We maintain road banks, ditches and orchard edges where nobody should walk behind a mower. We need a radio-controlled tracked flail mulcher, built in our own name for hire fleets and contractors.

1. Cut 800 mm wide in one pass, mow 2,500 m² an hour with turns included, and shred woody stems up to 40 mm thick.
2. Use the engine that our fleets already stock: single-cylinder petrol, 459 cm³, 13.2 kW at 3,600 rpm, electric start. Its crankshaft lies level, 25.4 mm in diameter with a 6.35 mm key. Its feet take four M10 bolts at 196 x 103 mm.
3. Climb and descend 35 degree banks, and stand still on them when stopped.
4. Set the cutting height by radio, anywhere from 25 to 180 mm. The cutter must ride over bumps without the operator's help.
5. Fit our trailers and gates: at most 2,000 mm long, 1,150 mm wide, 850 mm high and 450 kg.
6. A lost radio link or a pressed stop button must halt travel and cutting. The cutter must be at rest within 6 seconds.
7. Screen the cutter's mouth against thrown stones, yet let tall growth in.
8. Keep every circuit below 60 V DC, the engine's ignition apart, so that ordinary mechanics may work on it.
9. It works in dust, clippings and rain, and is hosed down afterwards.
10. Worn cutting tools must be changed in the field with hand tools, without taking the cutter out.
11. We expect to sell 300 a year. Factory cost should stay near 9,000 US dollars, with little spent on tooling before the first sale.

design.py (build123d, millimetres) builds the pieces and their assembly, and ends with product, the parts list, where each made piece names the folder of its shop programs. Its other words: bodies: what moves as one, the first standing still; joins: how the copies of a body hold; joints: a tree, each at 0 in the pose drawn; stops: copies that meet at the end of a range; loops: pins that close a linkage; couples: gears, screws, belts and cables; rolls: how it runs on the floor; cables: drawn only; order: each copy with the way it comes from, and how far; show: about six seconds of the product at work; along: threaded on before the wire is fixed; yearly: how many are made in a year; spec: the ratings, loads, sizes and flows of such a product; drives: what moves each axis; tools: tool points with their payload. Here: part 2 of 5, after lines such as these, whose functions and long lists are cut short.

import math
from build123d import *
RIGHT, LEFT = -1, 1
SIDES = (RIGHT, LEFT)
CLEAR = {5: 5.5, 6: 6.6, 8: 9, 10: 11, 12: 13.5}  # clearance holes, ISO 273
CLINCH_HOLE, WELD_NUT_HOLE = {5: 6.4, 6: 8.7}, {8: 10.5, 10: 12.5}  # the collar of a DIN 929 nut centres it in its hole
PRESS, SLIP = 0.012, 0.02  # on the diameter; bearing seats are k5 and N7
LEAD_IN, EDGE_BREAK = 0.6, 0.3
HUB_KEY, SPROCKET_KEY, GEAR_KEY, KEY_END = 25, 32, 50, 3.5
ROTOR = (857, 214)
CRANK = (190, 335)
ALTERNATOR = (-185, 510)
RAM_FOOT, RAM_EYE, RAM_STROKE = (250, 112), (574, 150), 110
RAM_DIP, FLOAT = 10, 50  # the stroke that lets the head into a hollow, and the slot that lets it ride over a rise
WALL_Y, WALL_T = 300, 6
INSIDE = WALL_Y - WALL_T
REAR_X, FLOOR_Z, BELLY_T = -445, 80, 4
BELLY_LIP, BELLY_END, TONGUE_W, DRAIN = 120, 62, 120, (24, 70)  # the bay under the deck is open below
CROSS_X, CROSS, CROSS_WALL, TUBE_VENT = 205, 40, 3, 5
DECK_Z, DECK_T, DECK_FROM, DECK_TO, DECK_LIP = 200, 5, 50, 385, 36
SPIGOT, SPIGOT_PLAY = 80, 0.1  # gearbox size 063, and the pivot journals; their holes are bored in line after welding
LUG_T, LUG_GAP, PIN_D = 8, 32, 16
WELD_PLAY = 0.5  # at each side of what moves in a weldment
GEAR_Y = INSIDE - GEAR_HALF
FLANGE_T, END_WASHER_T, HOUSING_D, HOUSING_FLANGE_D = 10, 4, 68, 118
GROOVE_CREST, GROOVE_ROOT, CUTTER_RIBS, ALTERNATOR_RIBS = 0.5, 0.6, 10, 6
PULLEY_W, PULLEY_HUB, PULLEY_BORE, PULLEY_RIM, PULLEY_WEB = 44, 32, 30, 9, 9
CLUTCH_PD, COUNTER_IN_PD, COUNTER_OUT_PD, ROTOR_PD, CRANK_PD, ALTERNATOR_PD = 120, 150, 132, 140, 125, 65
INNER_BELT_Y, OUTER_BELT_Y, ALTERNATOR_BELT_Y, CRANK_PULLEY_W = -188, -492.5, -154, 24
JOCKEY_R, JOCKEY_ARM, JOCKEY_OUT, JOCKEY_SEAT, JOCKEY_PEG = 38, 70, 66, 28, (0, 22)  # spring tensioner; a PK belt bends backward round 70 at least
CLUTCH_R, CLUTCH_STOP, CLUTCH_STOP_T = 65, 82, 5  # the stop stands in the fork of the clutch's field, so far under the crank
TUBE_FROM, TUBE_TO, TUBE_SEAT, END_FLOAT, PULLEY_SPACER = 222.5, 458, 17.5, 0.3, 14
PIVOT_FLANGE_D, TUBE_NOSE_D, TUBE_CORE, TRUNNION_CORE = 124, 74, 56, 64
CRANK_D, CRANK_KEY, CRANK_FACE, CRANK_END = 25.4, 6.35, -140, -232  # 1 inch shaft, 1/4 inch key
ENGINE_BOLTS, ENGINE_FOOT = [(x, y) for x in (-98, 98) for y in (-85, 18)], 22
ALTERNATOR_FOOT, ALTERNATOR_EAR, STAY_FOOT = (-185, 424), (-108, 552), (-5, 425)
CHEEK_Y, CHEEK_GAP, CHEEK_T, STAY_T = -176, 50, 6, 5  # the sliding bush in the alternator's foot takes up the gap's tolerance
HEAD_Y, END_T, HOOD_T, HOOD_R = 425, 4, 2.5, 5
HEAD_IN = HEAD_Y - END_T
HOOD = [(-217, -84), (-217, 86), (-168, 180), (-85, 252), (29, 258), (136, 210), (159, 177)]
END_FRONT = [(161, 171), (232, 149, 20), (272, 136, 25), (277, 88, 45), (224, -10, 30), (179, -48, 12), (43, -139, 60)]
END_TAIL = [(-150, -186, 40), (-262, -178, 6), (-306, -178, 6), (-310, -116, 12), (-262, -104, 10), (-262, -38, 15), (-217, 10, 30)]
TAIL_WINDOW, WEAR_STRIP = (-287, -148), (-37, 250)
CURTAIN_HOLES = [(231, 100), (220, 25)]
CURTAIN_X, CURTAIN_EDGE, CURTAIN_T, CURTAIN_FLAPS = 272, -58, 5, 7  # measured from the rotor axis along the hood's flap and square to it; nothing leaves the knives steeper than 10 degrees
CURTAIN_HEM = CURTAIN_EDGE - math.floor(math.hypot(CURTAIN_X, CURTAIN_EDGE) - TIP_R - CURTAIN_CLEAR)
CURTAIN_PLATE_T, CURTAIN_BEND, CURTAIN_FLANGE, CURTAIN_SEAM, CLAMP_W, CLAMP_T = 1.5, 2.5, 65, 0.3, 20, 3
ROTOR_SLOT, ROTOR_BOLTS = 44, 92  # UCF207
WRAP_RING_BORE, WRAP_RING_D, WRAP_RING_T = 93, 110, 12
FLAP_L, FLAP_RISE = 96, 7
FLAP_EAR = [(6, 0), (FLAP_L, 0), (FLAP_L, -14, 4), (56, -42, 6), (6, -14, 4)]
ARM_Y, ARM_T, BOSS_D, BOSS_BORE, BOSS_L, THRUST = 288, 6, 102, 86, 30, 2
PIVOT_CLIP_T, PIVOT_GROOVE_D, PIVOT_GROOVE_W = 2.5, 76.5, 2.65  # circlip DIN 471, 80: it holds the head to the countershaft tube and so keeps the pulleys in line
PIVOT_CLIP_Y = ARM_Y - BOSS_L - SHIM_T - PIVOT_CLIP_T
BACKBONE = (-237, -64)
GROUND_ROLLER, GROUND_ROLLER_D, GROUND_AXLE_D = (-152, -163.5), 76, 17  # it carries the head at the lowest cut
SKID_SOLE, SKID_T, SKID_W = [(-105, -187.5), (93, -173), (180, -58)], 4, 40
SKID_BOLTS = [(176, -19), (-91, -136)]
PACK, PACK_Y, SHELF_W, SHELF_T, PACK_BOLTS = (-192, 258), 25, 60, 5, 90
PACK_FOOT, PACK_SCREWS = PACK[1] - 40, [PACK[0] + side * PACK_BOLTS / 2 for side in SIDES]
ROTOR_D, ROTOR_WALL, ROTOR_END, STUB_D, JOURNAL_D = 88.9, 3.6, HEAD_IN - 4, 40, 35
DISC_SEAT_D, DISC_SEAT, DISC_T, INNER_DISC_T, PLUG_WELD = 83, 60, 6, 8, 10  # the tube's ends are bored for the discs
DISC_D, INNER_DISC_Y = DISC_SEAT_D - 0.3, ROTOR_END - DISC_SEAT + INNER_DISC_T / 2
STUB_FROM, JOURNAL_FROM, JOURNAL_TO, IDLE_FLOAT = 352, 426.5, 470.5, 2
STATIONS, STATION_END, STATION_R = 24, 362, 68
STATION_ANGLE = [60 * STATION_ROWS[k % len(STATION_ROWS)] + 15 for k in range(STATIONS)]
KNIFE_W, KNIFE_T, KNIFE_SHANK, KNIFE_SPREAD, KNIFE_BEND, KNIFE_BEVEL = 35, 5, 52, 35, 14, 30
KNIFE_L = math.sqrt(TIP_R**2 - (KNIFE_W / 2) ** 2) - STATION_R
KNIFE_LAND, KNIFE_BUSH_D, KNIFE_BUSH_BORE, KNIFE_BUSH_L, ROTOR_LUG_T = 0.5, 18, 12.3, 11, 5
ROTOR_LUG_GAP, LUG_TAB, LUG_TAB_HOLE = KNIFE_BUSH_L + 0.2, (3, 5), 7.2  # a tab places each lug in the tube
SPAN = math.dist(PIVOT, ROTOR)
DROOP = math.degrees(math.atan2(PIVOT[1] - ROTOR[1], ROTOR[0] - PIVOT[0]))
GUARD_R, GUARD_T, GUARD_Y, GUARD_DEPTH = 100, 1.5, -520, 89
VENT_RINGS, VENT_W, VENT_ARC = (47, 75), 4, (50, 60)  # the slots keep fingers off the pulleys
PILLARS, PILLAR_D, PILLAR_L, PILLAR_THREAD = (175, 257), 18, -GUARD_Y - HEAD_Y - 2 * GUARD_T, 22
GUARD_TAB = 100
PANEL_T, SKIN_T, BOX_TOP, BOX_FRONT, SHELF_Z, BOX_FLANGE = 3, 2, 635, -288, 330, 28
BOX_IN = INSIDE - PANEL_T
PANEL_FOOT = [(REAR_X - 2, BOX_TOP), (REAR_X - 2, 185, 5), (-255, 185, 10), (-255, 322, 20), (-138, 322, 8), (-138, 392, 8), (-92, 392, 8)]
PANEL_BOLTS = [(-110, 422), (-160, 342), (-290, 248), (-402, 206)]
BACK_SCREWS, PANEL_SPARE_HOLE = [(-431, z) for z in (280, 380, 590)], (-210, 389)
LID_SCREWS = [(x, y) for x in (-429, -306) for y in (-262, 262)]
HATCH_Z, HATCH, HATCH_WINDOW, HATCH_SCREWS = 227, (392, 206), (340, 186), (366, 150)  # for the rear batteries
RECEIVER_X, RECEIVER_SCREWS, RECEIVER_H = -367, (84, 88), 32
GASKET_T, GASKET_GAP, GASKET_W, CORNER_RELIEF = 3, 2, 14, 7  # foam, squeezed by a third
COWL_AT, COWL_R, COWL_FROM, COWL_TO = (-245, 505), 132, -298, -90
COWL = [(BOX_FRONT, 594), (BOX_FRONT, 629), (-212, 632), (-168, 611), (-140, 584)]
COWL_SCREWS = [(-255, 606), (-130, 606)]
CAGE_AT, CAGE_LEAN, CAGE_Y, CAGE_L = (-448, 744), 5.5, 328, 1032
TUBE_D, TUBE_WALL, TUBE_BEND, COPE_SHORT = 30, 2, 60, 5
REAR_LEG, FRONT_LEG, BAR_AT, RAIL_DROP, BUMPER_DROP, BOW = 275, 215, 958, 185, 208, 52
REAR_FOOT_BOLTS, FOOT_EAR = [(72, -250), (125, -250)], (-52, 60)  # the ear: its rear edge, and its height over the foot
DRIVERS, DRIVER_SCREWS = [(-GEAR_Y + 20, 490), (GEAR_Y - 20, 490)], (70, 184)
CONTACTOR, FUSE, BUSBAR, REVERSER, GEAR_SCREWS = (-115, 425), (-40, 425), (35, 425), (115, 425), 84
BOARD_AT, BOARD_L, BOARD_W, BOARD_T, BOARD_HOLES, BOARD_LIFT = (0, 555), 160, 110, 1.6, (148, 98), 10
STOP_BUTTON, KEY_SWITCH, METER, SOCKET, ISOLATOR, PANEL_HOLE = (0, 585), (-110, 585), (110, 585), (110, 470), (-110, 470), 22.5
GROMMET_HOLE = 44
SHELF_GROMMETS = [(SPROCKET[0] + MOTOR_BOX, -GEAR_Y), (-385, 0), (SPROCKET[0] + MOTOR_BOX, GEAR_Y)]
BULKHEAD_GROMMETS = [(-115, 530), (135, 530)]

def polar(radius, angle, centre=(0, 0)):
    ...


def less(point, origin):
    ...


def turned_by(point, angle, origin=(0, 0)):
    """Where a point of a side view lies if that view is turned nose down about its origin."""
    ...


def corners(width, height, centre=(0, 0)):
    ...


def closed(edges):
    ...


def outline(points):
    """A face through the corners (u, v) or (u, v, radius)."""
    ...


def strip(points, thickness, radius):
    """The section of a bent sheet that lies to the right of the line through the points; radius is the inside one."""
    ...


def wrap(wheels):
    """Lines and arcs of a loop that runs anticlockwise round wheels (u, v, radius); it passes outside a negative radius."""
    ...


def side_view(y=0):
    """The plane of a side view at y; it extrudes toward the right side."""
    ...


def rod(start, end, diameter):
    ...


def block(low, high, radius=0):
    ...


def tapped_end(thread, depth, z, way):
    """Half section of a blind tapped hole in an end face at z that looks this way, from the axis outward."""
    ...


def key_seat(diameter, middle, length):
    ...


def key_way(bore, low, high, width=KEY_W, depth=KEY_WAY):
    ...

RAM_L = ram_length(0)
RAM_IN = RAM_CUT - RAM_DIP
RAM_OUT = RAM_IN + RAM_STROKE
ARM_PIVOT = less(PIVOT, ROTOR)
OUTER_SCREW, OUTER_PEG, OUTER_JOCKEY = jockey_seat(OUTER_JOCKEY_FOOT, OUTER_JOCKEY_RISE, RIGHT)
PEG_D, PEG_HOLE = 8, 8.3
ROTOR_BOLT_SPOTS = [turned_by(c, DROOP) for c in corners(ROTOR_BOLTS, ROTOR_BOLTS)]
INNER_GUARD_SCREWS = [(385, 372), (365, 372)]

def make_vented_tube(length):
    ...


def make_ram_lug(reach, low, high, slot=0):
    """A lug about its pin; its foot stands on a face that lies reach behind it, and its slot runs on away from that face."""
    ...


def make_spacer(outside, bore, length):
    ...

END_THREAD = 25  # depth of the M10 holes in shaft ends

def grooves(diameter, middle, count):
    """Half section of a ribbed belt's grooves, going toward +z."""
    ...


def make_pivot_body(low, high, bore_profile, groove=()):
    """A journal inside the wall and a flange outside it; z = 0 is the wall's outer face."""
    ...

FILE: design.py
def make_countershaft_tube():
    """Two bearings 6206: the inboard one is pressed in, the outboard one slides to its place without preload and is set in retaining compound."""
    def seat(diameter, depth):
        return [(diameter / 2 + LEAD_IN, 0), (diameter / 2, LEAD_IN), (diameter / 2, depth), (TUBE_CORE / 2, depth)]

    low, high, clip = TUBE_FROM - WALL_Y, TUBE_TO - WALL_Y, PIVOT_CLIP_Y - WALL_Y
    journal, floor = (SPIGOT - SPIGOT_PLAY) / 2, PIVOT_GROOVE_D / 2
    groove = [(journal, clip), (floor, clip), (floor, clip + PIVOT_GROOVE_W), (journal, clip + PIVOT_GROOVE_W)]
    return make_pivot_body(low, high, [(r, high - z) for r, z in seat(62.04, TUBE_SEAT + END_FLOAT)] + [(r, low + z) for r, z in seat(62 - PRESS, TUBE_SEAT)[::-1]], groove)


def make_trunnion():
    low = ARM_Y - BOSS_L - 4 - WALL_Y
    return make_pivot_body(low, FLANGE_T, [(TRUNNION_CORE / 2, FLANGE_T), (TRUNNION_CORE / 2, low)])


COUNTER_Y = -(TUBE_FROM + TUBE_TO) / 2
COUNTER_SHOULDER = (TUBE_TO - TUBE_FROM) / 2 - TUBE_SEAT
COUNTER_END = COUNTER_SHOULDER + 16 + PULLEY_SPACER + PULLEY_HUB - 0.5
COUNTER_KEY = COUNTER_END - KEY_END - HUB_KEY / 2


def make_countershaft():
    r, seat = (PULLEY_BORE - SLIP) / 2, (PULLEY_BORE + PRESS) / 2
    half = [*tapped_end(10, END_THREAD, COUNTER_END, 1), (r - 1, COUNTER_END), (r, COUNTER_END - 1), (r, COUNTER_SHOULDER + 16), (seat, COUNTER_SHOULDER + 15),
        (seat, COUNTER_SHOULDER), (18, COUNTER_SHOULDER)]
    with BuildPart() as shaft:
        with BuildSketch(Plane.XZ):
            add(outline(half + [(r, -z) for r, z in half[::-1]]))
        revolve(axis=Axis.Z)
        add([key_seat(PULLEY_BORE, side * COUNTER_KEY, HUB_KEY) for side in SIDES], mode=Mode.SUBTRACT)
    return shaft.part


def make_pulley_spacer():
    return make_spacer(38, PULLEY_BORE + 0.2, PULLEY_SPACER)


def make_jockey_wheel():
    with BuildPart() as wheel:
        Cylinder(JOCKEY_R, PULLEY_W)
        chamfer(wheel.edges().filter_by(GeomType.CIRCLE), 1)
        Cylinder(8.55, PULLEY_W, mode=Mode.SUBTRACT)
        with Locations((0, 0, PULLEY_W / 2), (0, 0, -PULLEY_W / 2)):
            Cylinder(JOCKEY_R - 3, PULLEY_W - 24, mode=Mode.SUBTRACT)
    return wheel.part


def make_jockey_arm():
    """A tensioner's spring case, arm and axle. It stands on z = 0, where a peg takes the spring's torque."""
    case, arm = 30, JOCKEY_OUT - PULLEY_W / 2 - 3
    with BuildPart() as tensioner:
        add([rod((0, 0, 0), (0, 0, case), 64), rod(JOCKEY_PEG, (*JOCKEY_PEG, -5), PEG_D)])
        with BuildSketch(Plane.XY.offset(case)):
            add(closed(wrap([(0, 0, 30), (JOCKEY_ARM, 0, 15)])))
        extrude(amount=arm - case)
        add([rod((JOCKEY_ARM, 0, a), (JOCKEY_ARM, 0, b), d) for a, b, d in ((arm, JOCKEY_OUT - 12.1, 24), (arm, JOCKEY_OUT + 14, 17), (JOCKEY_OUT + 12.1, JOCKEY_OUT + 14, 24))])
        with BuildSketch(Plane.XY.offset(JOCKEY_OUT + 14)):  # a spanner swings the arm back to fit the belt
            with Locations((JOCKEY_ARM, 0)):
                RegularPolygon(8, 6, major_radius=False)
        extrude(amount=7)
        add([rod((0, 0, z), (0, 0, arm), d) for z, d in ((0, 10.5), (JOCKEY_SEAT, 18))], mode=Mode.SUBTRACT)
    return tensioner.part


STAY_L = math.dist(STAY_FOOT, ALTERNATOR_EAR)


def make_stay():
    with BuildPart() as stay:
        with BuildSketch(side_view()):
            with Locations(((STAY_L + 12) / 2, 0)):
                SlotCenterToCenter(STAY_L + 12, 24)
            Circle(CLEAR[8] / 2, mode=Mode.SUBTRACT)
            with Locations((STAY_L - 4, 0)):
                SlotCenterToCenter(32, CLEAR[8], mode=Mode.SUBTRACT)
        extrude(amount=STAY_T)
    return stay.part


def make_inner_guard():
    top, tab = 430, (352, 398)
    with BuildPart() as guard:
        with BuildSketch(side_view(INNER_BELT_Y + 30)):
            add(strip([(tab[0], top), (572, top), (621, 381), (621, 320)], SKIN_T, 14))
        extrude(amount=84)
        with BuildSketch(Plane.YZ.offset(tab[0])):
            add(strip([(-INSIDE, 358), (-INSIDE, top), (INNER_BELT_Y, top)], SKIN_T, 2))
        extrude(amount=tab[1] - tab[0])
        add([rod((x, -INSIDE, z), (x, SKIN_T - INSIDE, z), CLINCH_HOLE[6]) for x, z in INNER_GUARD_SCREWS], mode=Mode.SUBTRACT)
    return guard.part


# Engine, about its crank; clutch and alternator

BORE_AXIS = Plane((0, -64, 0), x_dir=(0, 1, 0), z_dir=(math.cos(math.radians(15)), 0, math.sin(math.radians(15))))
BASE_Z = DECK_Z - CRANK[1]
STARTER, EXHAUST = (72, 107), (150, -136, 116)
ENGINE_TERMINALS = [(-122, -20, 40), (36, -142, 114), (-98, -52, -80)]  # loom socket, starter stud and earth stud


def make_crankcase():
    shape = [(-80, BASE_Z + 10), (80, BASE_Z + 10), (84, -55, 30), (110, -5, 60), (104, 112, 24), (-78, 112, 44), (-110, -5, 60), (-84, -55, 30)]
    with BuildPart() as case:
        with BuildSketch(side_view(70)):
            add(outline(shape))
        extrude(amount=198)
        add(block((-116, -105, BASE_Z), (116, 38, BASE_Z + ENGINE_FOOT), 3))
        add([rod((0, -128, 0), (0, y, 0), d) for y, d in ((-135, 170), (CRANK_FACE, 100))])
        add([rod((x, -128, z), (x, -137, z), 15) for x, z in (polar(94, a) for a in (0, 100, 140, 180, 235, 305))])
        add([block((x - 14, -100, 100), (x + 14, 50, 143)) for x in (-45, 20)])  # tank brackets
        add([rod(spot, Vector(spot) + (24, 0, 0), d) for spot, d in zip(ENGINE_TERMINALS[::2], (24, 10))])
        add(rod(Vector(EXHAUST) + (0, 22, 0), Vector(EXHAUST) + (6, 22, -30), 26))
        add(rod(EXHAUST, Vector(EXHAUST) + (0, 40, 0), 40))
        add([block((101, -132, 62), (128, -110, 112))] + [block((x, -162, 62), (x + 3, -132, 112)) for x in range(101, 126, 6)])  # fins beside the exhaust port
        with BuildSketch(BORE_AXIS.offset(90)):
            RectangleRounded(104, 100, 24)
        extrude(amount=200)
        with BuildSketch(*[BORE_AXIS.offset(u) for u in range(116, 288, 10)]):  # cooling fins
            RectangleRounded(128, 124, 16)
        extrude(amount=4)
        add([rod((x, y, BASE_Z), (x, y, BASE_Z + ENGINE_FOOT), CLEAR[10]) for x, y in ENGINE_BOLTS], mode=Mode.SUBTRACT)
        add([rod((0, a, 0), (0, b, 0), d) for a, b, d in ((CRANK_FACE, 70, 35.1), (-100, 30, 160))], mode=Mode.SUBTRACT)
    return case.part


def make_crankshaft():
    with BuildPart() as shaft:
        add([rod((0, a, 0), (0, b, 0), d) for a, b, d in ((CRANK_FACE - 2, 130, 35), (CRANK_END + 0.5, 0, CRANK_D - SLIP), (-99.9, -60, 140), (-10, 29.9, 140), (80, 135, 230))])
        add(block((0, CRANK_END + 8, SLIP - CRANK_KEY / 2), (CRANK_D / 2 + 2.9, CRANK_FACE - 4, CRANK_KEY / 2 - SLIP)))
        add(rod((0, CRANK_END, 0), (0, CRANK_END + END_THREAD + 3, 0), 10), mode=Mode.SUBTRACT)  # M10
    return shaft.part


def make_fan_cover():
    with BuildPart() as cover:
        with BuildSketch(Plane.XY):
            add(outline([(0, 145), (122, 145), (122, 70), (128, 70), (128, 175, 22), (98, 185), (90, 232, 14), (0, 236)]))
        revolve(axis=Axis.Y)
        add([block((x - 5, 70, z - 5), (x + 5, 76, z + 5)) for x, z in (polar(r, a) for r, a in ((120, 50), (120, 125)))])
        with BuildSketch(side_view(240)):  # air slots of the recoil starter
            with PolarLocations(62, 18):
                SlotOverall(40, 8)
        extrude(amount=14, mode=Mode.SUBTRACT)
    return cover.part


def make_fuel_tank():
    def ring(z, inset, radius):
        return Plane.XY.offset(z) * outline([(x, y, radius) for x, y in ((-158 + inset, -222 + inset), (86 - inset, -222 + inset), (86 - inset, 92 - inset),
            (-158 + inset, 92 - inset))])

    with BuildPart() as tank:
        loft([ring(*r) for r in ((143, 42, 24), (160, 20, 34), (214, 3, 40), (220, 3, 40), (272, 5, 40), (286, 11, 36), (300, 36, 26))], ruled=True)
        extrude(ring(214, -5, 46), amount=6)  # seam
        add(block((-95, -105, 290), (25, -5, 310), 8))
        add(block((-22, -205, 138), (66, -180, 178), 6))  # fuel tap bracket
        add(rod((22, -205, 156), (22, -212, 156), 16))
        add(rod((-62, -70, 305), (-62, -70, 316), 34))  # level gauge
        with BuildSketch(Plane.XY.offset(310)):  # filler cap
            with Locations((-18, -42)):
                RegularPolygon(38, 8)
            fillet(vertices(), 12)
        extrude(amount=22)
        chamfer(faces().sort_by(Axis.Z)[-1].edges(), 4)
    return tank.part


def make_muffler():
    low, high, boss = (107, -250, 150), (280, -45, 274), (190, 198)
    with BuildPart() as muffler:
        add(block(low, high, 14))
        add(block((high[0] - 4, -165, 142), (high[0] + 26, -72, 218), 6))  # plug shield
        with BuildSketch(side_view(low[1] + 5)):
            with Locations([(x, z) for x in (boss[0] - 42, boss[0] + 46) for z in range(168, 256, 12)]):
                SlotOverall(52, 6)
            with Locations(boss):
                Circle(19)
        extrude(amount=5, mode=Mode.SUBTRACT)
        with BuildSketch(side_view(low[1] + 18)):  # seam of the heat shield's side
            with Locations(((low[0] + high[0]) / 2, (low[2] + high[2]) / 2)):
                Rectangle(high[0] - low[0], high[2] - low[2])
                RectangleRounded(high[0] - low[0] - 3, high[2] - low[2] - 3, 12.5, mode=Mode.SUBTRACT)
        extrude(amount=2, mode=Mode.SUBTRACT)
        add(block((high[0] - 4, low[1] + 34, high[2] - 30), (high[0] + 2, high[1] - 16, high[2] - 24), 1.5))  # pressed bead
        add([rod((boss[0], low[1] + 5, boss[1]), (boss[0], low[1] + out, boss[1]), d) for out, d in ((3, 20), (-2, 12))])  # screw and washer
        with BuildLine() as bend:
            FilletPolyline(EXHAUST, (EXHAUST[0], -205, EXHAUST[2]), (215, -222, 165), radius=30)
        with BuildSketch(Plane(bend.line @ 0, z_dir=bend.line % 0)):
            Circle(17)
        sweep(path=bend.line)
    return muffler.part


def make_air_cleaner():
    with BuildPart() as cleaner:
        add(block((140, 2, 135), (300, 238, 172), 12))
        add(block((136, -30, 160), (296, 208, 214), 10))
        add(block((165, 22, 200), (286, 168, 262), 14))
        add(block((92, -30, 200), (180, 120, 286), 14))
        add(block((133, -33, 178), (299, 211, 184), 2))  # the cover's seam
        add([block((292, 46, 174), (302, 68, 208), 2), block((282, 50, 206), (298, 64, 222), 2)])  # latch
        add([rod((130, 45, 280), (130, 45, z), d) for z, d in ((289, 54), (296, 36))])  # cover nut
        add(block((190, 0, 30), (260, 62, 140), 4))  # carburettor
    return cleaner.part


def make_valve_cover():
    with BuildPart() as cover:
        with BuildSketch(BORE_AXIS.offset(290)):
            RectangleRounded(126, 106, 26)
        extrude(amount=40, taper=8)
        fillet(faces().sort_by(Axis.X)[-1].edges(), 10)
        with BuildSketch(BORE_AXIS.offset(330)):  # pressed ribs
            with GridLocations(40, 0, 2, 1):
                SlotOverall(60, 6, rotation=90)
        extrude(amount=1.5)
    return cover.part


def make_starter():
    with BuildPart() as starter:
        add(rod((STARTER[0], -128, STARTER[1]), (STARTER[0], -205, STARTER[1]), 54))
        fillet(starter.edges().sort_by(Axis.Y)[0], 5)
        add(rod(ENGINE_TERMINALS[1], Vector(ENGINE_TERMINALS[1]) + (20, 0, 0), 10))
    return starter.part


CLUTCH_FROM = INNER_BELT_Y + PULLEY_W / 2
CLUTCH_L = CLUTCH_FROM - CRANK_END


CLUTCH_DISC, CLUTCH_FORK = PULLEY_W + 4, CLUTCH_L + 6
CLUTCH_LEAD = (-CLUTCH_R - 8, 0, CLUTCH_L - 2)


def make_clutch_hub():
    with BuildPart() as hub:
        with BuildSketch(Plane.XZ):
            add(outline([(CRANK_D / 2, 0), (20, 0), (20, CLUTCH_DISC), (CLUTCH_R - 3, CLUTCH_DISC), (CLUTCH_R - 3, CLUTCH_DISC + 6), (17.5, CLUTCH_DISC + 6), (17.5, CLUTCH_L - 2),
                         (20, CLUTCH_L - 2), (20, CLUTCH_L), (CRANK_D / 2, CLUTCH_L)]))
        revolve(axis=Axis.Z)
        add(key_way(CRANK_D, 0, CLUTCH_L, CRANK_KEY, CRANK_KEY / 2), mode=Mode.SUBTRACT)
    return hub.part


def make_clutch_drum():
    """Pulley and armature: the coil pulls it to the hub's disc, and without current its springs lay it on the brake."""
    rim, armature = CLUTCH_PD / 2, CLUTCH_R - 3
    with BuildPart() as drum:
        with BuildSketch(Plane.XZ):
            add(outline([(20, 1), (rim, 1), *grooves(CLUTCH_PD, PULLEY_W / 2, CUTTER_RIBS), (rim, PULLEY_W), (armature, PULLEY_W), (armature, CLUTCH_DISC), (20, CLUTCH_DISC)]))
        revolve(axis=Axis.Z)
    return drum.part


def make_clutch_field():
    face, back = CLUTCH_DISC + 6.3, CLUTCH_FORK + 3
    with BuildPart() as field:
        with BuildSketch(Plane.XZ):
            add(outline([(17.55, face), (CLUTCH_R - 2.5, face), (CLUTCH_R - 2.5, PULLEY_W), (CLUTCH_R, PULLEY_W), (CLUTCH_R, back, 3), (30, back), (30, CLUTCH_L - 2.1),
                         (17.55, CLUTCH_L - 2.1)]))
        revolve(axis=Axis.Z)
        with BuildSketch(Plane.XY.offset(CLUTCH_FORK)):
            add(outline([(-22, 15 - CLUTCH_R), (-14, -CLUTCH_STOP - 20, 4), (14, -CLUTCH_STOP - 20, 4), (22, 15 - CLUTCH_R)]))
            with Locations((0, -CLUTCH_STOP - 16)):
                Rectangle(CLUTCH_STOP_T + 1, 40, mode=Mode.SUBTRACT)
        extrude(amount=back - CLUTCH_FORK)
        add(rod(CLUTCH_LEAD, Vector(CLUTCH_LEAD) + (12, 0, 0), 12))
    return field.part


ALTERNATOR_STUDS, ALTERNATOR_STUD_Y = (140, 165, 115), -205  # plus, minus and the regulator's sense input


def make_alternator_body():
    (fx, fz), (ex, ez), ear_y = less(ALTERNATOR_FOOT, ALTERNATOR), less(ALTERNATOR_EAR, ALTERNATOR), CHEEK_Y - STAY_T
    with BuildPart() as body:
        with BuildSketch(Plane.XY):
            add(outline([(8.55, -172), (52, -172, 6), (64, -186, 8), (64, -222), (67, -222), (67, -230), (64, -230), (64, -268), (8.55, -268), (8.55, -260.1), (47, -260.1),
                (47, -183.9), (8.55, -183.9)]))
        revolve(axis=Axis.Y)
        with BuildSketch(side_view(CHEEK_Y)):
            add(outline([(fx - 14, fz - 14, 13), (fx + 14, fz - 14, 13), (fx + 20, fz + 34), (fx - 20, fz + 34)]))
        extrude(amount=CHEEK_GAP)
        with BuildSketch(side_view(ear_y)):
            add(outline([(54, -14), (ex + 14, ez - 22, 10), (ex + 14, ez + 15, 12), (40, ez + 2)]))
        extrude(amount=44)
        add(rod((fx, CHEEK_Y, fz), (fx, CHEEK_Y - CHEEK_GAP, fz), 10.3), mode=Mode.SUBTRACT)
        add(rod((ex, ear_y, ez), (ex, ear_y - 24, ez), 8), mode=Mode.SUBTRACT)  # M8
        add(rod((ex - 6, ear_y - 44, ez), (ex - 6, ear_y - 58, ez), 11))  # stud
        for x, z in (polar(64, a) for a in (10, 190)):  # through bolts, their bosses and heads
            add([rod((x, -188, z), (x, -250, z), 10), rod((x, -250, z), (x, -255, z), 8)])
        add([rod(*[(polar(r, a)[0], ALTERNATOR_STUD_Y, polar(r, a)[1]) for r in (60, 78)], 8) for a in ALTERNATOR_STUDS])
        with BuildSketch(side_view(-170)):  # cooling slots
            with PolarLocations(36, 12):
                SlotOverall(20, 8)
        extrude(amount=8, mode=Mode.SUBTRACT)
    return body.part


def make_alternator_cap():
    with BuildPart() as cap:
        add(rod((0, -268, 0), (0, -288, 0), 122))
        fillet(cap.edges().sort_by(Axis.Y)[0], 6)
        with BuildSketch(side_view(-283)):
            with PolarLocations(43, 16):
                SlotOverall(18, 8)
        extrude(amount=5, mode=Mode.SUBTRACT)
    return cap.part


def make_alternator_rotor():
    rim, y = ALTERNATOR_PD / 2, ALTERNATOR_BELT_Y
    with BuildPart() as rotor:
        with BuildSketch(Plane.XY):
            add(outline([(0, -267), (8.5, -267), (8.5, -260), (46.5, -260), (46.5, -184), (8.5, -184), (8.5, y - 13), (rim, y - 13), *grooves(ALTERNATOR_PD, y, ALTERNATOR_RIBS),
                (rim, y + 13), (12, y + 13), (12, y + 20), (0, y + 20)]))
        revolve(axis=Axis.Y)
    return rotor.part


# Head, about the rotor axis

HOOD_SLOPE = math.degrees(math.atan2(HOOD[4][1] - HOOD[3][1], HOOD[4][0] - HOOD[3][0]))
WEAR_W, WEAR_T, WEAR_TAB = 36, 4, 30


def on_head(point):
    """A point of the belt guard's side view in the head's."""
    return turned_by(point, DROOP, ARM_PIVOT)


def make_hood():
    with BuildPart() as hood:
        with BuildSketch(side_view()):
            add(strip(HOOD, HOOD_T, HOOD_R))
        extrude(amount=HEAD_IN, both=True)
    return hood.part


def make_end_plate(driven):
    crown = [HOOD[1], *[(*p, HOOD_R + HOOD_T) for p in HOOD[2:-1]], HOOD[-1]]
    with BuildPart() as plate:
        with BuildSketch(side_view()):
            add(outline(crown + END_FRONT + END_TAIL))
            with Locations(turned_by((0, -100), DROOP)):  # the rotor comes in from below
                SlotCenterToCenter(200, ROTOR_SLOT, rotation=90 - DROOP, mode=Mode.SUBTRACT)
            with Locations(ROTOR_BOLT_SPOTS):
                Circle(CLEAR[12] / 2, mode=Mode.SUBTRACT)
            with Locations(*SKID_BOLTS, GROUND_ROLLER, *CURTAIN_HOLES):
                Circle(CLEAR[10] / 2, mode=Mode.SUBTRACT)
            with Locations(TAIL_WINDOW):
                RectangleRounded(22, 40, 4, mode=Mode.SUBTRACT)
            with Locations(WEAR_STRIP):
                Rectangle(WEAR_TAB + 0.3, WEAR_T + 0.3, rotation=HOOD_SLOPE, mode=Mode.SUBTRACT)
            if driven:
                with Locations([on_head((u, 0)) for u in PILLARS]):
                    Circle(CLEAR[10] / 2, mode=Mode.SUBTRACT)
                for spot, diameter in ((OUTER_SCREW, WELD_NUT_HOLE[10]), (OUTER_PEG, PEG_HOLE)):  # for the tensioner
                    with Locations(on_head(spot)):
                        Circle(diameter / 2, mode=Mode.SUBTRACT)
        extrude(amount=END_T / 2, both=True)
    return plate.part


def make_wear_strip():
    with BuildPart() as bar:
        with BuildSketch():
            Rectangle(WEAR_W, 2 * HEAD_IN)
            Rectangle(WEAR_TAB, 2 * HEAD_Y - 4)
        extrude(amount=WEAR_T / 2, both=True)
    return bar.part

def make_flap():
    with BuildPart() as flap:
        with BuildSketch(Plane.YZ):
            edge = HEAD_Y + HOOD_T
            add(strip([(-edge, -50), (-edge, HOOD_T), (edge, HOOD_T), (edge, -50)], HOOD_T, 3))
        extrude(amount=FLAP_L)
        with BuildSketch(side_view()):
            add(outline([(0, HOOD_T), (FLAP_L, HOOD_T), *FLAP_EAR[2:-1], (0, FLAP_EAR[-1][1], 4)]))
            with Locations((66, -14)):
                SlotOverall(24, 4, mode=Mode.SUBTRACT)
        extrude(amount=edge, both=True, mode=Mode.INTERSECT)
    return flap.part


CURTAIN_W, CLAMP_Z = 2 * HEAD_IN - 4, CURTAIN_EDGE + 15
CURTAIN_SCREWS = [(CURTAIN_W / CURTAIN_FLAPS * (k - (CURTAIN_FLAPS - 1) / 2), CLAMP_Z) for k in range(CURTAIN_FLAPS)]


def make_curtain_plate():
    """It shuts the mouth from the flap down to the curtain, and its lip pushes stems over. Two bolts hold each cheek."""
    relief = CURTAIN_BEND + 1.5 * CURTAIN_PLATE_T
    back, foot, top = CURTAIN_X - CURTAIN_FLANGE, CURTAIN_EDGE + relief, turned_by(HOOD[-1], FLAP_RISE)[1] - WELD_PLAY
    with BuildPart() as plate:
        with BuildSketch(Plane.XY.offset(foot)):
            add(strip([(back, HEAD_IN), (CURTAIN_X, HEAD_IN), (CURTAIN_X, -HEAD_IN), (back, -HEAD_IN)], CURTAIN_PLATE_T, CURTAIN_BEND))
        extrude(amount=top - foot)
        with BuildSketch(side_view()):
            with Locations([turned_by(hole, FLAP_RISE) for hole in CURTAIN_HOLES]):
                Circle(CLEAR[10] / 2)
        extrude(amount=HEAD_IN, both=True, mode=Mode.SUBTRACT)
        with BuildSketch(side_view()):
            add(strip([(CURTAIN_X, foot + 3), (CURTAIN_X, CURTAIN_EDGE), (back, CURTAIN_EDGE)], CURTAIN_PLATE_T, CURTAIN_BEND))
        extrude(amount=HEAD_IN - relief, both=True)
        with BuildSketch(Plane.YZ.offset(back)):  # lip and cheeks meet in welded corners
            with Locations((0, CURTAIN_EDGE)):
                Rectangle(2 * (HEAD_IN - CURTAIN_PLATE_T - CURTAIN_SEAM), CURTAIN_PLATE_T, align=(Align.CENTER, Align.MIN))
            with Locations([(side * (HEAD_IN - CURTAIN_PLATE_T / 2), foot) for side in SIDES]):
                Rectangle(CURTAIN_PLATE_T, relief - CURTAIN_PLATE_T, align=(Align.CENTER, Align.MAX))
        extrude(amount=CURTAIN_FLANGE - relief)
        with BuildSketch(Plane.YZ.offset(CURTAIN_X)):
            with Locations(CURTAIN_SCREWS):
                Circle(CLEAR[6] / 2)
        extrude(amount=-CURTAIN_PLATE_T, mode=Mode.SUBTRACT)
    return plate.part


def make_curtain():
    """Slit into flaps, so that a stem lifts only the one that it meets."""
    top, slit = CLAMP_Z + CLAMP_W / 2, CURTAIN_EDGE - 20
    with BuildPart() as curtain:
        with BuildSketch(Plane.YZ):
            add(outline([(-CURTAIN_W / 2, CURTAIN_HEM, 8), (CURTAIN_W / 2, CURTAIN_HEM, 8), (CURTAIN_W / 2, top), (-CURTAIN_W / 2, top)]))
            with Locations([((a + b) / 2, CURTAIN_HEM) for (a, _), (b, _) in zip(CURTAIN_SCREWS, CURTAIN_SCREWS[1:])]):
                SlotCenterToCenter(2 * (slit - CURTAIN_HEM), 3, rotation=90, mode=Mode.SUBTRACT)
            with Locations(CURTAIN_SCREWS):
                Circle(CLEAR[6] / 2, mode=Mode.SUBTRACT)
        extrude(amount=CURTAIN_T)
    return curtain.part


def make_curtain_clamp():
    with BuildPart() as clamp:
        with BuildSketch(Plane.YZ):
            with Locations((0, CLAMP_Z)):
                RectangleRounded(CURTAIN_W, CLAMP_W, 4)
            with Locations(CURTAIN_SCREWS):
                Circle(CLEAR[6] / 2, mode=Mode.SUBTRACT)
        extrude(amount=CLAMP_T)
    return clamp.part


def make_wrap_ring():
    """It stands round the rotor tube's end and keeps twine from the bearing, whose bolts it takes."""
    bolts = corners(ROTOR_BOLTS, ROTOR_BOLTS)
    with BuildPart() as ring:
        with BuildSketch():
            Circle(WRAP_RING_D / 2)
            with PolarLocations(math.hypot(*bolts[0]) - 8, 4, start_angle=45):
                SlotCenterToCenter(16, 24)
            Circle(WRAP_RING_BORE / 2, mode=Mode.SUBTRACT)
            with Locations(bolts):  # M12
                Circle(6, mode=Mode.SUBTRACT)
        extrude(amount=WRAP_RING_T)
    return ring.part


def make_arm():
    (x, z), top = ARM_PIVOT, BACKBONE[1] + CROSS / 2
    tip = Vector(HOOD[2]) + (Vector(HOOD[3]) - Vector(HOOD[2])) * 0.85
    with BuildPart() as arm:
        with BuildSketch(side_view()):
            add(outline([(HOOD[0][0], top), HOOD[1], HOOD[2], (tip.X, tip.Y), (x - 4, z + 87, 3), (x - 4, z + 70, 3), (x - 68, z + 60, 56), (x - 68, z - 40, 62),
                (BACKBONE[0] - CROSS / 2 + 6, top)]))
            with Locations(ARM_PIVOT):
                Circle(BOSS_D / 2 + 0.2, mode=Mode.SUBTRACT)
        extrude(amount=ARM_T / 2, both=True)
    return arm.part


GREASE_Z = 14


def make_arm_boss(stock=0):
    """Its bore keeps the stock until the head is welded."""
    bore, rim = BOSS_BORE / 2 - stock, BOSS_D / 2
    with BuildPart() as boss:
        with BuildSketch(Plane.XZ):
            add(outline([(bore, 0), (rim, 0), (rim, BOSS_L - EDGE_BREAK), (rim - EDGE_BREAK, BOSS_L), (BOSS_BORE / 2 + LEAD_IN, BOSS_L), (bore, BOSS_L - LEAD_IN - stock)]))
        revolve(axis=Axis.Z)
        add(rod((0, 0, GREASE_Z), (-BOSS_D, 0, GREASE_Z), 6), mode=Mode.SUBTRACT)  # M6
    return boss.part


def make_pivot_bush():
    bore, seat = (SPIGOT + 0.3) / 2, (BOSS_BORE + 0.09) / 2  # pressed in, it keeps 0.3 of play on its journal
    with BuildPart() as bush:
        with BuildSketch(Plane.XZ):
            add(outline([(bore, 0), (seat - LEAD_IN, 0), (seat, LEAD_IN), (seat, BOSS_L), (47, BOSS_L), (47, BOSS_L + THRUST), (bore + LEAD_IN, BOSS_L + THRUST),
                (bore, BOSS_L + THRUST - LEAD_IN)]))
        revolve(axis=Axis.Z)
        add(rod((0, 0, GREASE_Z), (-BOSS_D, 0, GREASE_Z), 4), mode=Mode.SUBTRACT)
    return bush.part


def make_backbone():
    return make_vented_tube(2 * HEAD_IN)


def make_eye_lug():
    return make_ram_lug(ROTOR[0] + BACKBONE[0] - CROSS / 2 - RAM_EYE[0], -20, 20, FLOAT)


def make_pack_shelf():
    (ax, az), (bx, bz), (cx, cz) = HOOD[1:4]
    rear, half = PACK[0] - PACK_BOLTS / 2 - 12, SHELF_W / 2
    nose = bx + (cx - bx) * (PACK_FOOT - 2 * SHELF_T - 2 - bz) / (cz - bz)
    with BuildPart() as shelf:
        with BuildSketch(Plane.YZ.offset(rear)):
            add(strip([(-half, az), (-half, PACK_FOOT), (half, PACK_FOOT), (half, az)], SHELF_T, 5))
        extrude(amount=nose - rear)
        with BuildSketch(side_view()):
            add(outline([(rear, PACK_FOOT), (nose, PACK_FOOT), (nose, PACK_FOOT - 2 * SHELF_T - 2), (bx, bz), ((ax + bx) / 2 + 12, (az + bz) / 2 + 12 * (bz - az) / (bx - ax)),
                (rear, bz - 10, 10)]))
        extrude(amount=half, both=True, mode=Mode.INTERSECT)
        add([rod((x, 0, PACK_FOOT), (x, 0, PACK_FOOT - SHELF_T), WELD_NUT_HOLE[8]) for x in PACK_SCREWS], mode=Mode.SUBTRACT)
    return shelf.part


def make_skid_web():
    rear, knee, nose = SKID_SOLE
    with BuildPart() as web:
        with BuildSketch(side_view()):
            add(outline([rear, (*knee, 40), nose, (198, -22, 8), (184, 4, 14), (156, -8, 14), (70, -100, 40), (-60, -116, 20), (rear[0], -122, 16)]))
            with Locations(turned_by((0, -WRAP_RING_D / 2 - 46), DROOP)):  # this tongue shuts the end plate's slot up to the wrap ring
                RectangleRounded(ROTOR_SLOT + 16, 90, 6, rotation=-DROOP)
            with Locations(SKID_BOLTS):
                Circle(WELD_NUT_HOLE[10] / 2, mode=Mode.SUBTRACT)
        extrude(amount=SKID_T / 2, both=True)
    return web.part


def make_skid_shoe():
    with BuildPart() as shoe:
        with BuildSketch(side_view()):
            add(strip(SKID_SOLE, SKID_T, 40))
        extrude(amount=SKID_W / 2, both=True)
    return shoe.part


def make_ground_roller():
    with BuildPart() as shell:
        Cylinder(GROUND_ROLLER_D / 2, 2 * HEAD_IN - 20)
        chamfer(shell.edges().filter_by(GeomType.CIRCLE), 2)
        Cylinder(GROUND_ROLLER_D / 2 - 2, 2 * HEAD_IN - 70, mode=Mode.SUBTRACT)
        Cylinder(GROUND_AXLE_D / 2 + 0.05, 2 * HEAD_IN, mode=Mode.SUBTRACT)
    return shell.part


def make_ground_roller_axle():
    with BuildPart() as axle:
        Cylinder(GROUND_AXLE_D / 2, 2 * HEAD_IN)
        add([rod((0, 0, side * HEAD_IN), (0, 0, side * (HEAD_IN - 9.8)), 26) for side in SIDES])
        add([rod((0, 0, side * HEAD_IN), (0, 0, side * (HEAD_IN - END_THREAD)), 10) for side in SIDES], mode=Mode.SUBTRACT)  # M10
    return axle.part


STATION_Y = [STATION_END * (2 * k / (STATIONS - 1) - 1) for k in range(STATIONS)]
LUG_OFFSET = (ROTOR_LUG_GAP + ROTOR_LUG_T) / 2
PLUG_WELDS = [(STATION_ANGLE[k] + turn, side * INNER_DISC_Y) for k, side in ((0, RIGHT), (-1, LEFT)) for turn in (75, 180, 285)]  # angle and place, clear of the lugs
TAB_HOLES = [(angle, y + way * LUG_OFFSET) for angle, y in zip(STATION_ANGLE, STATION_Y) for way in SIDES]


def make_rotor_tube(drilled=True):
    bore, seat, shoulder = ROTOR_D / 2 - ROTOR_WALL, DISC_SEAT_D / 2, ROTOR_END - DISC_SEAT
    half = [(bore, shoulder), (seat, shoulder), (seat, ROTOR_END - LEAD_IN), (seat + LEAD_IN, ROTOR_END), (ROTOR_D / 2, ROTOR_END)]
    with BuildPart() as tube:
        with BuildSketch(Plane.XZ):
            add(outline(half + [(r, -z) for r, z in half[::-1]]))
        revolve(axis=Axis.Z)
        if drilled:
            add([rod((0, 0, z), (*polar(ROTOR_D, angle), z), d) for spots, d in ((PLUG_WELDS, PLUG_WELD), (TAB_HOLES, LUG_TAB_HOLE)) for angle, z in spots], mode=Mode.SUBTRACT)
    return tube.part


def make_rotor_disc(thickness):
    with BuildPart() as disc:
        with BuildSketch():
            Circle(DISC_D / 2)
            Circle(STUB_D / 2 + 0.15, mode=Mode.SUBTRACT)
            if thickness == DISC_T:  # an end disc vents the tube
                with Locations((30, 0)):
                    Circle(3, mode=Mode.SUBTRACT)
        extrude(amount=thickness)
    return disc.part


CENTRE_HOLE = 6  # deep, 60 degrees
ROTOR_KEY = JOURNAL_TO + PULLEY_HUB - 0.5 - KEY_END - HUB_KEY / 2


def make_rotor_stub(driven, stock=0):
    """The idle stub's shoulder stands off its bearing, so that the weldments' lengths put no thrust on the balls.
    The journals keep their stock until the rotor is welded, and are then turned between centres."""
    shoulder, end = JOURNAL_FROM - STUB_FROM - IDLE_FLOAT * (not driven), JOURNAL_TO - STUB_FROM
    r, hub, tip = (JOURNAL_D - SLIP) / 2 + stock, (PULLEY_BORE - SLIP) / 2 + stock, end + PULLEY_HUB - 0.5
    centre = [(CENTRE_HOLE * math.tan(math.radians(30)), end), (0, end - CENTRE_HOLE)]
    nose = [(r - LEAD_IN, end), *([(hub, end), (hub, tip - 1), (hub - 1, tip), *tapped_end(10, END_THREAD, tip, 1)[::-1]] if driven else centre)]
    with BuildPart() as stub:
        with BuildSketch(Plane.XZ):
            add(outline([(0, 0), (STUB_D / 2 - 1, 0), (STUB_D / 2, 1), (STUB_D / 2, shoulder), (r, shoulder), (r, end - LEAD_IN), *nose]))
        revolve(axis=Axis.Z)
        if driven:
            add(key_seat(PULLEY_BORE, ROTOR_KEY - STUB_FROM, HUB_KEY), mode=Mode.SUBTRACT)
    return stub.part


def make_rotor_lug():
    with BuildPart() as lug:
        with BuildSketch():
            add(outline([(-STATION_R + 30, -22), (19, -18, 17), (19, 18, 17), (-STATION_R + 30, 22)]))
            with Locations((-STATION_R, 0)):
                Circle(ROTOR_D / 2, mode=Mode.SUBTRACT)
            with Locations((ROTOR_D / 2 - STATION_R, 0)):
                Rectangle(2 * LUG_TAB[0], LUG_TAB[1])
            Circle(6.15, mode=Mode.SUBTRACT)
        extrude(amount=ROTOR_LUG_T / 2, both=True)
    return lug.part


KNIFE_BLADE = (KNIFE_L - KNIFE_SHANK) / math.cos(math.radians(KNIFE_SPREAD))
KNIFE_EDGE = 44  # ground length at the tip


def make_knife(ground=True):
    """Half of a Y flail, with two edges; its back lies on z = 0 and the blade bends toward +z."""
    tip, half = polar(KNIFE_BLADE, KNIFE_SPREAD, (KNIFE_SHANK, 0)), KNIFE_W / 2
    blade = Plane((tip[0], 0, tip[1]), x_dir=(0, 1, 0), z_dir=(math.cos(math.radians(KNIFE_SPREAD)), 0, math.sin(math.radians(KNIFE_SPREAD))))
    with BuildPart() as knife:
        with BuildSketch(side_view()):
            add(strip([tip, (KNIFE_SHANK, 0), (-half, 0)], KNIFE_T, KNIFE_BEND))
        extrude(amount=half, both=True)
        with BuildSketch():
            add(outline([(-half, -half, half), (KNIFE_L + 1, -half), (KNIFE_L + 1, half), (-half, half, half)]))
            Circle(KNIFE_BUSH_D / 2 + 0.25, mode=Mode.SUBTRACT)
        extrude(amount=KNIFE_L, mode=Mode.INTERSECT)
        if ground:
            with BuildSketch(blade):
                for side in SIDES:
                    add(outline([(side * half, KNIFE_LAND), (side * half, KNIFE_T), (side * (half - (KNIFE_T - KNIFE_LAND) / math.tan(math.radians(KNIFE_BEVEL))), KNIFE_T)]))
            extrude(amount=-KNIFE_EDGE, mode=Mode.SUBTRACT)
    return knife.part


def make_knife_bush():
    return make_spacer(KNIFE_BUSH_D, KNIFE_BUSH_BORE, KNIFE_BUSH_L)


def make_flange_bearing():  # UCF207
    with BuildPart() as housing:
        with BuildSketch():
            RectangleRounded(117, 117, 12)
            with Locations(corners(ROTOR_BOLTS, ROTOR_BOLTS)):
                Circle(7, mode=Mode.SUBTRACT)
        extrude(amount=15)
        Cone(48, 44, 31, align=(Align.CENTER, Align.CENTER, Align.MIN))
        add([rod((0, 0, a), (0, 0, b), d) for a, b, d in ((0, 31, 47.2), (9.9, 28.1, 60.2))], mode=Mode.SUBTRACT)
    return housing.part


SET_SCREWS, SET_SCREW_Z = (0, 120), 37.5


def make_bearing_insert():  # UC207
    low = JOURNAL_FROM - HEAD_Y
    with BuildPart() as ring:
        add([rod((0, 0, low), (0, 0, low + 42.9), 47), rod((0, 0, 10), (0, 0, 28), 60)])
        add(rod((0, 0, 0), (0, 0, 50), JOURNAL_D), mode=Mode.SUBTRACT)
        add([rod((0, 0, SET_SCREW_Z), (*polar(30, a), SET_SCREW_Z), 8) for a in SET_SCREWS], mode=Mode.SUBTRACT)  # M8
    return ring.part


# Belt guard, about the lift axis


def make_guard_face():
    with BuildPart() as face:
        with BuildSketch(side_view()):
            with Locations((SPAN / 2, 0)):
                SlotCenterToCenter(SPAN, 2 * GUARD_R)
            with Locations((0, 0), (SPAN, 0)):
                for radius, arc in zip(VENT_RINGS, VENT_ARC):
                    for middle in range(0, 360, 90):
                        SlotArc(Edge.make_three_point_arc(*[polar(radius, middle + DROOP - 4 + a) for a in (-arc / 2, 0, arc / 2)]), VENT_W, mode=Mode.SUBTRACT)
            with Locations([(u, 0) for u in PILLARS]):
                Circle(CLEAR[10] / 2, mode=Mode.SUBTRACT)
        extrude(amount=GUARD_T)
    return face.part


GUARD_SCREW_Y, GUARD_TOP, RIM_SEAM = -HEAD_Y - 20, GUARD_R + GUARD_T, 0.5


def make_guard_rim():
    with BuildPart() as rim:
        with BuildSketch(side_view()):
            with Locations((SPAN / 2, 0)):
                SlotCenterToCenter(SPAN, 2 * GUARD_R)
                SlotCenterToCenter(SPAN, 2 * (GUARD_R - GUARD_T), mode=Mode.SUBTRACT)
            with Locations((SPAN / 2, -GUARD_R)):
                Rectangle(RIM_SEAM, 4 * GUARD_T, mode=Mode.SUBTRACT)
        extrude(amount=-GUARD_DEPTH)
        y = GUARD_SCREW_Y - GUARD_Y - GUARD_T
        add(rod((GUARD_TAB, y, 0), (GUARD_TAB, y, GUARD_R), CLINCH_HOLE[6]), mode=Mode.SUBTRACT)
    return rim.part


def make_guard_back():
    top, end = GUARD_TOP, PILLARS[1] + 16
    with BuildPart() as back:
        with BuildSketch(side_view()):
            add(outline([(0, -GUARD_R), (end - 30, -GUARD_R, 10), (end, -40, 10), (end, 40, 10), (end - 30, GUARD_R - 6, 10), (0, GUARD_R - 6)]))
            Circle(GUARD_R + 10)
            Circle(42, mode=Mode.SUBTRACT)
            with Locations([(u, 0) for u in PILLARS]):
                Circle(CLEAR[10] / 2, mode=Mode.SUBTRACT)
            for spot, diameter in ((OUTER_SCREW, CLEAR[10]), (OUTER_PEG, PEG_HOLE)):
                with Locations(spot):
                    Circle(diameter / 2, mode=Mode.SUBTRACT)
        extrude(amount=GUARD_T)
        with BuildSketch(Plane.YZ.offset(GUARD_TAB - 14)):
            add(strip([(-32, top), (0, top), (0, GUARD_R - 10)], GUARD_T, 2))
        extrude(amount=28)
        y = GUARD_SCREW_Y + HEAD_Y
        add(rod((GUARD_TAB, y, GUARD_R), (GUARD_TAB, y, top), CLEAR[6]), mode=Mode.SUBTRACT)
    return back.part


def make_pillar():
    r = PILLAR_D / 2
    with BuildPart() as pillar:
        with BuildSketch(Plane.XZ):
            add(outline([*tapped_end(10, PILLAR_THREAD, 0, -1), (r - 0.5, 0), (r, 0.5), (r, PILLAR_L - 0.5), (r - 0.5, PILLAR_L),
                *tapped_end(10, PILLAR_THREAD, PILLAR_L, 1)[::-1]]))
        revolve(axis=Axis.Z)
    return pillar.part


# Lift; the cylinder lies along x about its foot pin, the power pack along y about its axis

EYE_W, PISTON = LUG_GAP - 1, 22
RAM_BORE_FROM = 55
RAM_BORE_TO = RAM_BORE_FROM + PISTON + RAM_OUT - RAM_IN
RAM_PORTS = (RAM_BORE_FROM + 20, RAM_BORE_TO - 8)
PIN_GRIP = LUG_GAP + 2 * LUG_T
TANK_BAYONET = ((-35, SHELF_W / 2 + 4, -8), (35, SHELF_W / 2 + 8, 8))
PACK_PORT, PUMP_SCREWS, PUMP_BOOT = (-74, -17), [(-33, 5), (33, -5)], (-26, -193, -22)


def make_ram_barrel():
    with BuildPart() as barrel:
        add([rod((0, -EYE_W / 2, 0), (0, EYE_W / 2, 0), 34), rod((0, 0, 0), (RAM_BORE_FROM, 0, 0), 26), rod((RAM_BORE_FROM - 15, 0, 0), (RAM_BORE_TO + 24, 0, 0), 50)])
        add([rod((x, 0, 0), (x, 38, 0), 18) for x in RAM_PORTS])  # G1/4 ports
        add([rod((0, -20, 0), (0, 20, 0), PIN_D + 0.1), rod((RAM_BORE_FROM, 0, 0), (RAM_BORE_TO, 0, 0), 40), rod((RAM_BORE_TO, 0, 0), (RAM_L, 0, 0), 20.1)], mode=Mode.SUBTRACT)
    return barrel.part


def make_ram_rod():
    piston = RAM_BORE_FROM - RAM_IN
    with BuildPart() as ram:
        add([rod((piston, 0, 0), (piston + PISTON, 0, 0), 39.9), rod((piston, 0, 0), (RAM_L, 0, 0), 20), rod((RAM_L, -EYE_W / 2, 0), (RAM_L, EYE_W / 2, 0), 34)])
        add(rod((RAM_L, -20, 0), (RAM_L, 20, 0), PIN_D + 0.1), mode=Mode.SUBTRACT)
    return ram.part


def make_ram_pin():
    r, clip = PIN_D / 2 - 0.025, -PIN_GRIP - 0.5  # groove for DIN 6799, 12
    with BuildPart() as pin:
        with BuildSketch(Plane.XZ):
            add(outline([(0, 4), (10.5, 4), (11, 3.5), (11, 0), (r, 0), (r, clip), (6, clip), (6, clip - 1.35), (r, clip - 1.35), (r, clip - 4), (r - 1, clip - 5.5),
                (0, clip - 5.5)]))
        revolve(axis=Axis.Z)
    return pin.part


def make_pack_block():
    foot, half = PACK_FOOT - PACK[1], SHELF_W / 2
    with BuildPart() as valves:
        with BuildSketch(side_view()):
            add(outline([(-36, foot), (36, foot), (36, 22, 4), (16, 45, 4), (-20, 45, 4), (-36, 26, 4)]))
        extrude(amount=half, both=True)
        add(block((-PACK_BOLTS / 2 - 9, -half, foot), (PACK_BOLTS / 2 + 9, half, foot + 12), 2))
        add([rod((-36, y, PACK_PORT[1]), (PACK_PORT[0], y, PACK_PORT[1]), 17) for y in (-16, 16)])  # G1/4 elbows
        add([rod((x, 0, foot), (x, 0, foot + 12), CLEAR[8]) for x in (-PACK_BOLTS / 2, PACK_BOLTS / 2)], mode=Mode.SUBTRACT)
        add([rod((0, half, 0), (0, half + 8, 0), 60), block(*TANK_BAYONET)])  # the tank's spigot
        add([rod((36, 18, 0), (x, 18, 0), d) for x, d in ((38, 20), (44, 14))])  # the relief valve's cap
        add(rod((0, -half, 0), (0, half + 8, 0), 12.1), mode=Mode.SUBTRACT)
    return valves.part


def make_pack_motor():
    half = SHELF_W / 2
    with BuildPart() as motor:
        with BuildSketch():
            add(outline([(0, -half), (39, -half), (39, -160), (41.5, -160), (41.5, -166), (40.5, -166), (40.5, -168), (41.5, -168), (41.5, -182, 3), (0, -182)]))
        revolve(axis=Axis.Y)
        add([rod((x, -178, z), (x, -186, z), 9) for x, z in PUMP_SCREWS])
        _, y, z = PUMP_BOOT  # both leads leave by a rubber boot
        add([rod((0, -182, z), (0, y - 9, z), 24), rod((0, y, z), PUMP_BOOT, 14)])
        add([rod((0, a, 0), (0, b, 0), d) for a, b, d in ((-half, -176, 12.1), (-half - 14, -150, 51))], mode=Mode.SUBTRACT)
    return motor.part


def make_pack_rotor():
    half = SHELF_W / 2
    with BuildPart() as rotor:
        add([rod((0, a, 0), (0, b, 0), d) for a, b, d in ((half + 30, -175, 12), (-half - 14.1, -149.9, 50))])
    return rotor.part


def make_pack_tank():
    half = SHELF_W / 2
    with BuildPart() as tank:
        with BuildSketch():
            add(outline([(0, half), (43, half), (43, 158, 14), (0, 158)]))
        revolve(axis=Axis.Y)
        add([rod((0, 70, 0), (24, 70, 40), 12), rod((20, 150, 18), (20, 168, 18), 14)])  # filler plug and breather
        add([rod((0, half, 0), (0, half + depth, 0), d) for depth, d in ((8, 60), (31, 12.1))] + [block(*TANK_BAYONET)], mode=Mode.SUBTRACT)
    return tank.part


# Rear housing


def make_side_panel(front):
    with BuildPart() as panel:
        with BuildSketch(side_view()):
            add(outline(PANEL_FOOT + front))
            with Locations(PANEL_BOLTS + [turned_by(b, CAGE_LEAN, CAGE_AT) for b in REAR_FOOT_BOLTS]):
                Circle(WELD_NUT_HOLE[8] / 2, mode=Mode.SUBTRACT)
            with Locations(*BACK_SCREWS, PANEL_SPARE_HOLE):
                Circle(CLEAR[6] / 2, mode=Mode.SUBTRACT)
        extrude(amount=PANEL_T / 2, both=True)
    return panel.part


DRIVER_SPOTS = [c for spot in DRIVERS for c in corners(*DRIVER_SCREWS, spot)]
SWITCHGEAR_SPOTS = [(y, z + side * GEAR_SCREWS / 2) for y, z in (CONTACTOR, FUSE, BUSBAR, REVERSER) for side in SIDES]
BOARD_POSTS = corners(*BOARD_HOLES) + [(0, side * BOARD_HOLES[1] / 2) for side in SIDES]
BOARD_SPOTS = [(BOARD_AT[0] - u, BOARD_AT[1] + v) for u, v in BOARD_POSTS]


def make_bulkhead():
    with BuildPart() as bulkhead:
        with BuildSketch(side_view()):
            add(strip([(BOX_FRONT - BOX_FLANGE, BOX_TOP), (BOX_FRONT, BOX_TOP), (BOX_FRONT, SHELF_Z), (REAR_X + 1, SHELF_Z)], SKIN_T, 2))
        extrude(amount=BOX_IN, both=True)
        with BuildSketch(Plane.YZ.offset(BOX_FRONT)):
            for spots, diameter in ((DRIVER_SPOTS + SWITCHGEAR_SPOTS, CLINCH_HOLE[5]), (BOARD_SPOTS, 4.2), (COWL_SCREWS, CLEAR[6]), (BULKHEAD_GROMMETS, GROMMET_HOLE)):
                with Locations(spots):
                    Circle(diameter / 2)
        extrude(amount=-SKIN_T, mode=Mode.SUBTRACT)
        with BuildSketch(Plane.XY.offset(SHELF_Z)):
            with Locations(SHELF_GROMMETS):
                Circle(GROMMET_HOLE / 2)
            with Locations([(REAR_X, side * BOX_IN) for side in SIDES]):  # the back panel's flanges pass here
                Rectangle(2 * BOX_FLANGE, 8)
        extrude(amount=SKIN_T, mode=Mode.SUBTRACT)
        add([rod((x, y, BOX_TOP), (x, y, BOX_TOP - SKIN_T), CLINCH_HOLE[6]) for x, y in LID_SCREWS[2:]], mode=Mode.SUBTRACT)
    return bulkhead.part


HATCH_SPOTS = corners(*HATCH_SCREWS, (0, HATCH_Z))


def make_back_panel():
    x, foot = REAR_X - SKIN_T, BELLY_LIP + 2
    with BuildPart() as panel:
        with BuildSketch(Plane.XY.offset(foot)):
            add(strip([(x + BOX_FLANGE, -BOX_IN), (x, -BOX_IN), (x, BOX_IN), (x + BOX_FLANGE, BOX_IN)], SKIN_T, 2))
        extrude(amount=BOX_TOP - CORNER_RELIEF - foot)
        with BuildSketch(side_view()):
            add(strip([(x, BOX_TOP - 10), (x, BOX_TOP), (x + BOX_FLANGE, BOX_TOP)], SKIN_T, 2))
        extrude(amount=BOX_IN - CORNER_RELIEF, both=True)
        with BuildSketch(Plane.YZ.offset(x)):
            with Locations(STOP_BUTTON, KEY_SWITCH, METER, SOCKET, ISOLATOR):
                Circle(PANEL_HOLE / 2)
            with Locations([(side * GEAR_Y, z) for side in SIDES for z in range(150, 300, 16)]):  # air for the motors
                SlotOverall(64, 6)
            with Locations((0, HATCH_Z)):
                RectangleRounded(*HATCH_WINDOW, 10)
            with Locations(HATCH_SPOTS):
                Circle(CLINCH_HOLE[6] / 2)
        extrude(amount=SKIN_T, mode=Mode.SUBTRACT)
        add([rod((u, -BOX_IN, z), (u, BOX_IN, z), CLINCH_HOLE[6]) for u, z in BACK_SCREWS], mode=Mode.SUBTRACT)
        add([rod((u, y, BOX_TOP), (u, y, BOX_TOP - SKIN_T), CLINCH_HOLE[6]) for u, y in LID_SCREWS[:2]], mode=Mode.SUBTRACT)
    return panel.part


def make_battery_hatch():
    with BuildPart() as hatch:
        with BuildSketch():
            RectangleRounded(*HATCH, 10)
            with Locations(corners(*HATCH_SCREWS)):
                Circle(CLEAR[6] / 2, mode=Mode.SUBTRACT)
        extrude(amount=SKIN_T)
    return hatch.part


RECEIVER_SPOTS, RECEIVER_SEAL = corners(*RECEIVER_SCREWS, (RECEIVER_X, 0)), (30, 50)


def make_lid():
    half, rear = INSIDE + 3.5, REAR_X - 19
    with BuildPart() as lid:
        with BuildSketch(Plane.YZ.offset(rear)):
            add(strip([(-half, -11), (-half, SKIN_T), (half, SKIN_T), (half, -11)], SKIN_T, 1.5))
        extrude(amount=BOX_FRONT - 1 - rear)
        with BuildSketch():
            for spots, diameter in ((LID_SCREWS, CLEAR[6]), (RECEIVER_SPOTS, CLINCH_HOLE[5]), ([(RECEIVER_X, 0)], 20)):
                with Locations(spots):
                    Circle(diameter / 2)
        extrude(amount=SKIN_T, mode=Mode.SUBTRACT)
    return lid.part


def make_lid_gasket():
    rear, front = REAR_X - SKIN_T, BOX_FRONT - 1
    with BuildPart() as gasket:
        with BuildSketch():
            with Locations(((rear + front) / 2, 0)):
                Rectangle(front - rear, 2 * INSIDE)
                RectangleRounded(front - rear - 2 * BOX_FLANGE, 2 * (INSIDE - GASKET_W), 6, mode=Mode.SUBTRACT)
            with Locations(LID_SCREWS):
                Circle(CLEAR[6] / 2, mode=Mode.SUBTRACT)
        extrude(amount=-GASKET_T)
    return gasket.part


def make_corner_seal():
    with BuildPart() as seal:
        Box(BOX_FLANGE, CORNER_RELIEF, CORNER_RELIEF, align=(Align.MIN, Align.CENTER, Align.MAX))
    return seal.part


def make_cowl():
    with BuildPart() as cowl:
        with BuildSketch(side_view(COWL_TO)):
            add(strip(COWL, SKIN_T, 2))
        extrude(amount=COWL_TO - COWL_FROM)
        add([rod((BOX_FRONT, y, z), (BOX_FRONT + SKIN_T, y, z), CLINCH_HOLE[6]) for y, z in COWL_SCREWS], mode=Mode.SUBTRACT)
    return cowl.part


def make_cowl_cheek():
    front, rear, chin = polar(COWL_R, 36.5, COWL_AT), polar(COWL_R, 163, COWL_AT), (-180, 514)
    with BuildPart() as cheek:
        with BuildSketch(side_view()):
            with BuildLine():
                ThreePointArc(front, polar(COWL_R, 90, COWL_AT), rear)
                Polyline(rear, chin, front)
            make_face()
        extrude(amount=SKIN_T)
    return cheek.part


# Cage


def bowed(length):
    """Centre line of a rail that stands out toward +y from two legs."""
    return [(0, 0, 0), (BOW, BOW, 0), (length - BOW, BOW, 0), (length, 0, 0)]


LOOP = [(0, 0, -REAR_LEG), (0, 0, 0), (CAGE_L, 0, 0), (CAGE_L, 0, -FRONT_LEG)]


def tube_corners(points, coped):
    """A coped tube is cut short of the middle of the tube that it saddles."""
    spots = [Vector(p) for p in points]
    return [spots[0] + (spots[1] - spots[0]).normalized() * COPE_SHORT * coped, *spots[1:-1], spots[-1] + (spots[-2] - spots[-1]).normalized() * COPE_SHORT * coped]


def make_tube(points, coped=False):
    """Bent tube; coped ends saddle upright tubes that stand on the first and the last point."""
    spots = tube_corners(points, coped)
    with BuildPart() as tube:
        with BuildLine() as centre:
            FilletPolyline(*spots, radius=TUBE_BEND) if len(spots) > 2 else Line(*spots)
        with BuildSketch(Plane(spots[0], z_dir=spots[1] - spots[0])):
            Circle(TUBE_D / 2)
            Circle(TUBE_D / 2 - TUBE_WALL, mode=Mode.SUBTRACT)
        sweep(path=centre.line)
        if coped:
            add([rod((x, y, -TUBE_D), (x, y, TUBE_D), TUBE_D) for x, y, _ in (points[0], points[-1])], mode=Mode.SUBTRACT)
    return tube.part


def make_cage_loop():
    return make_tube(LOOP)


def make_cage_bar():
    return make_tube([(0, 0, 0), (2 * CAGE_Y, 0, 0)], True)


def make_side_rail():
    return make_tube(bowed(CAGE_L), True)


def make_bumper():
    return make_tube(bowed(2 * CAGE_Y), True)
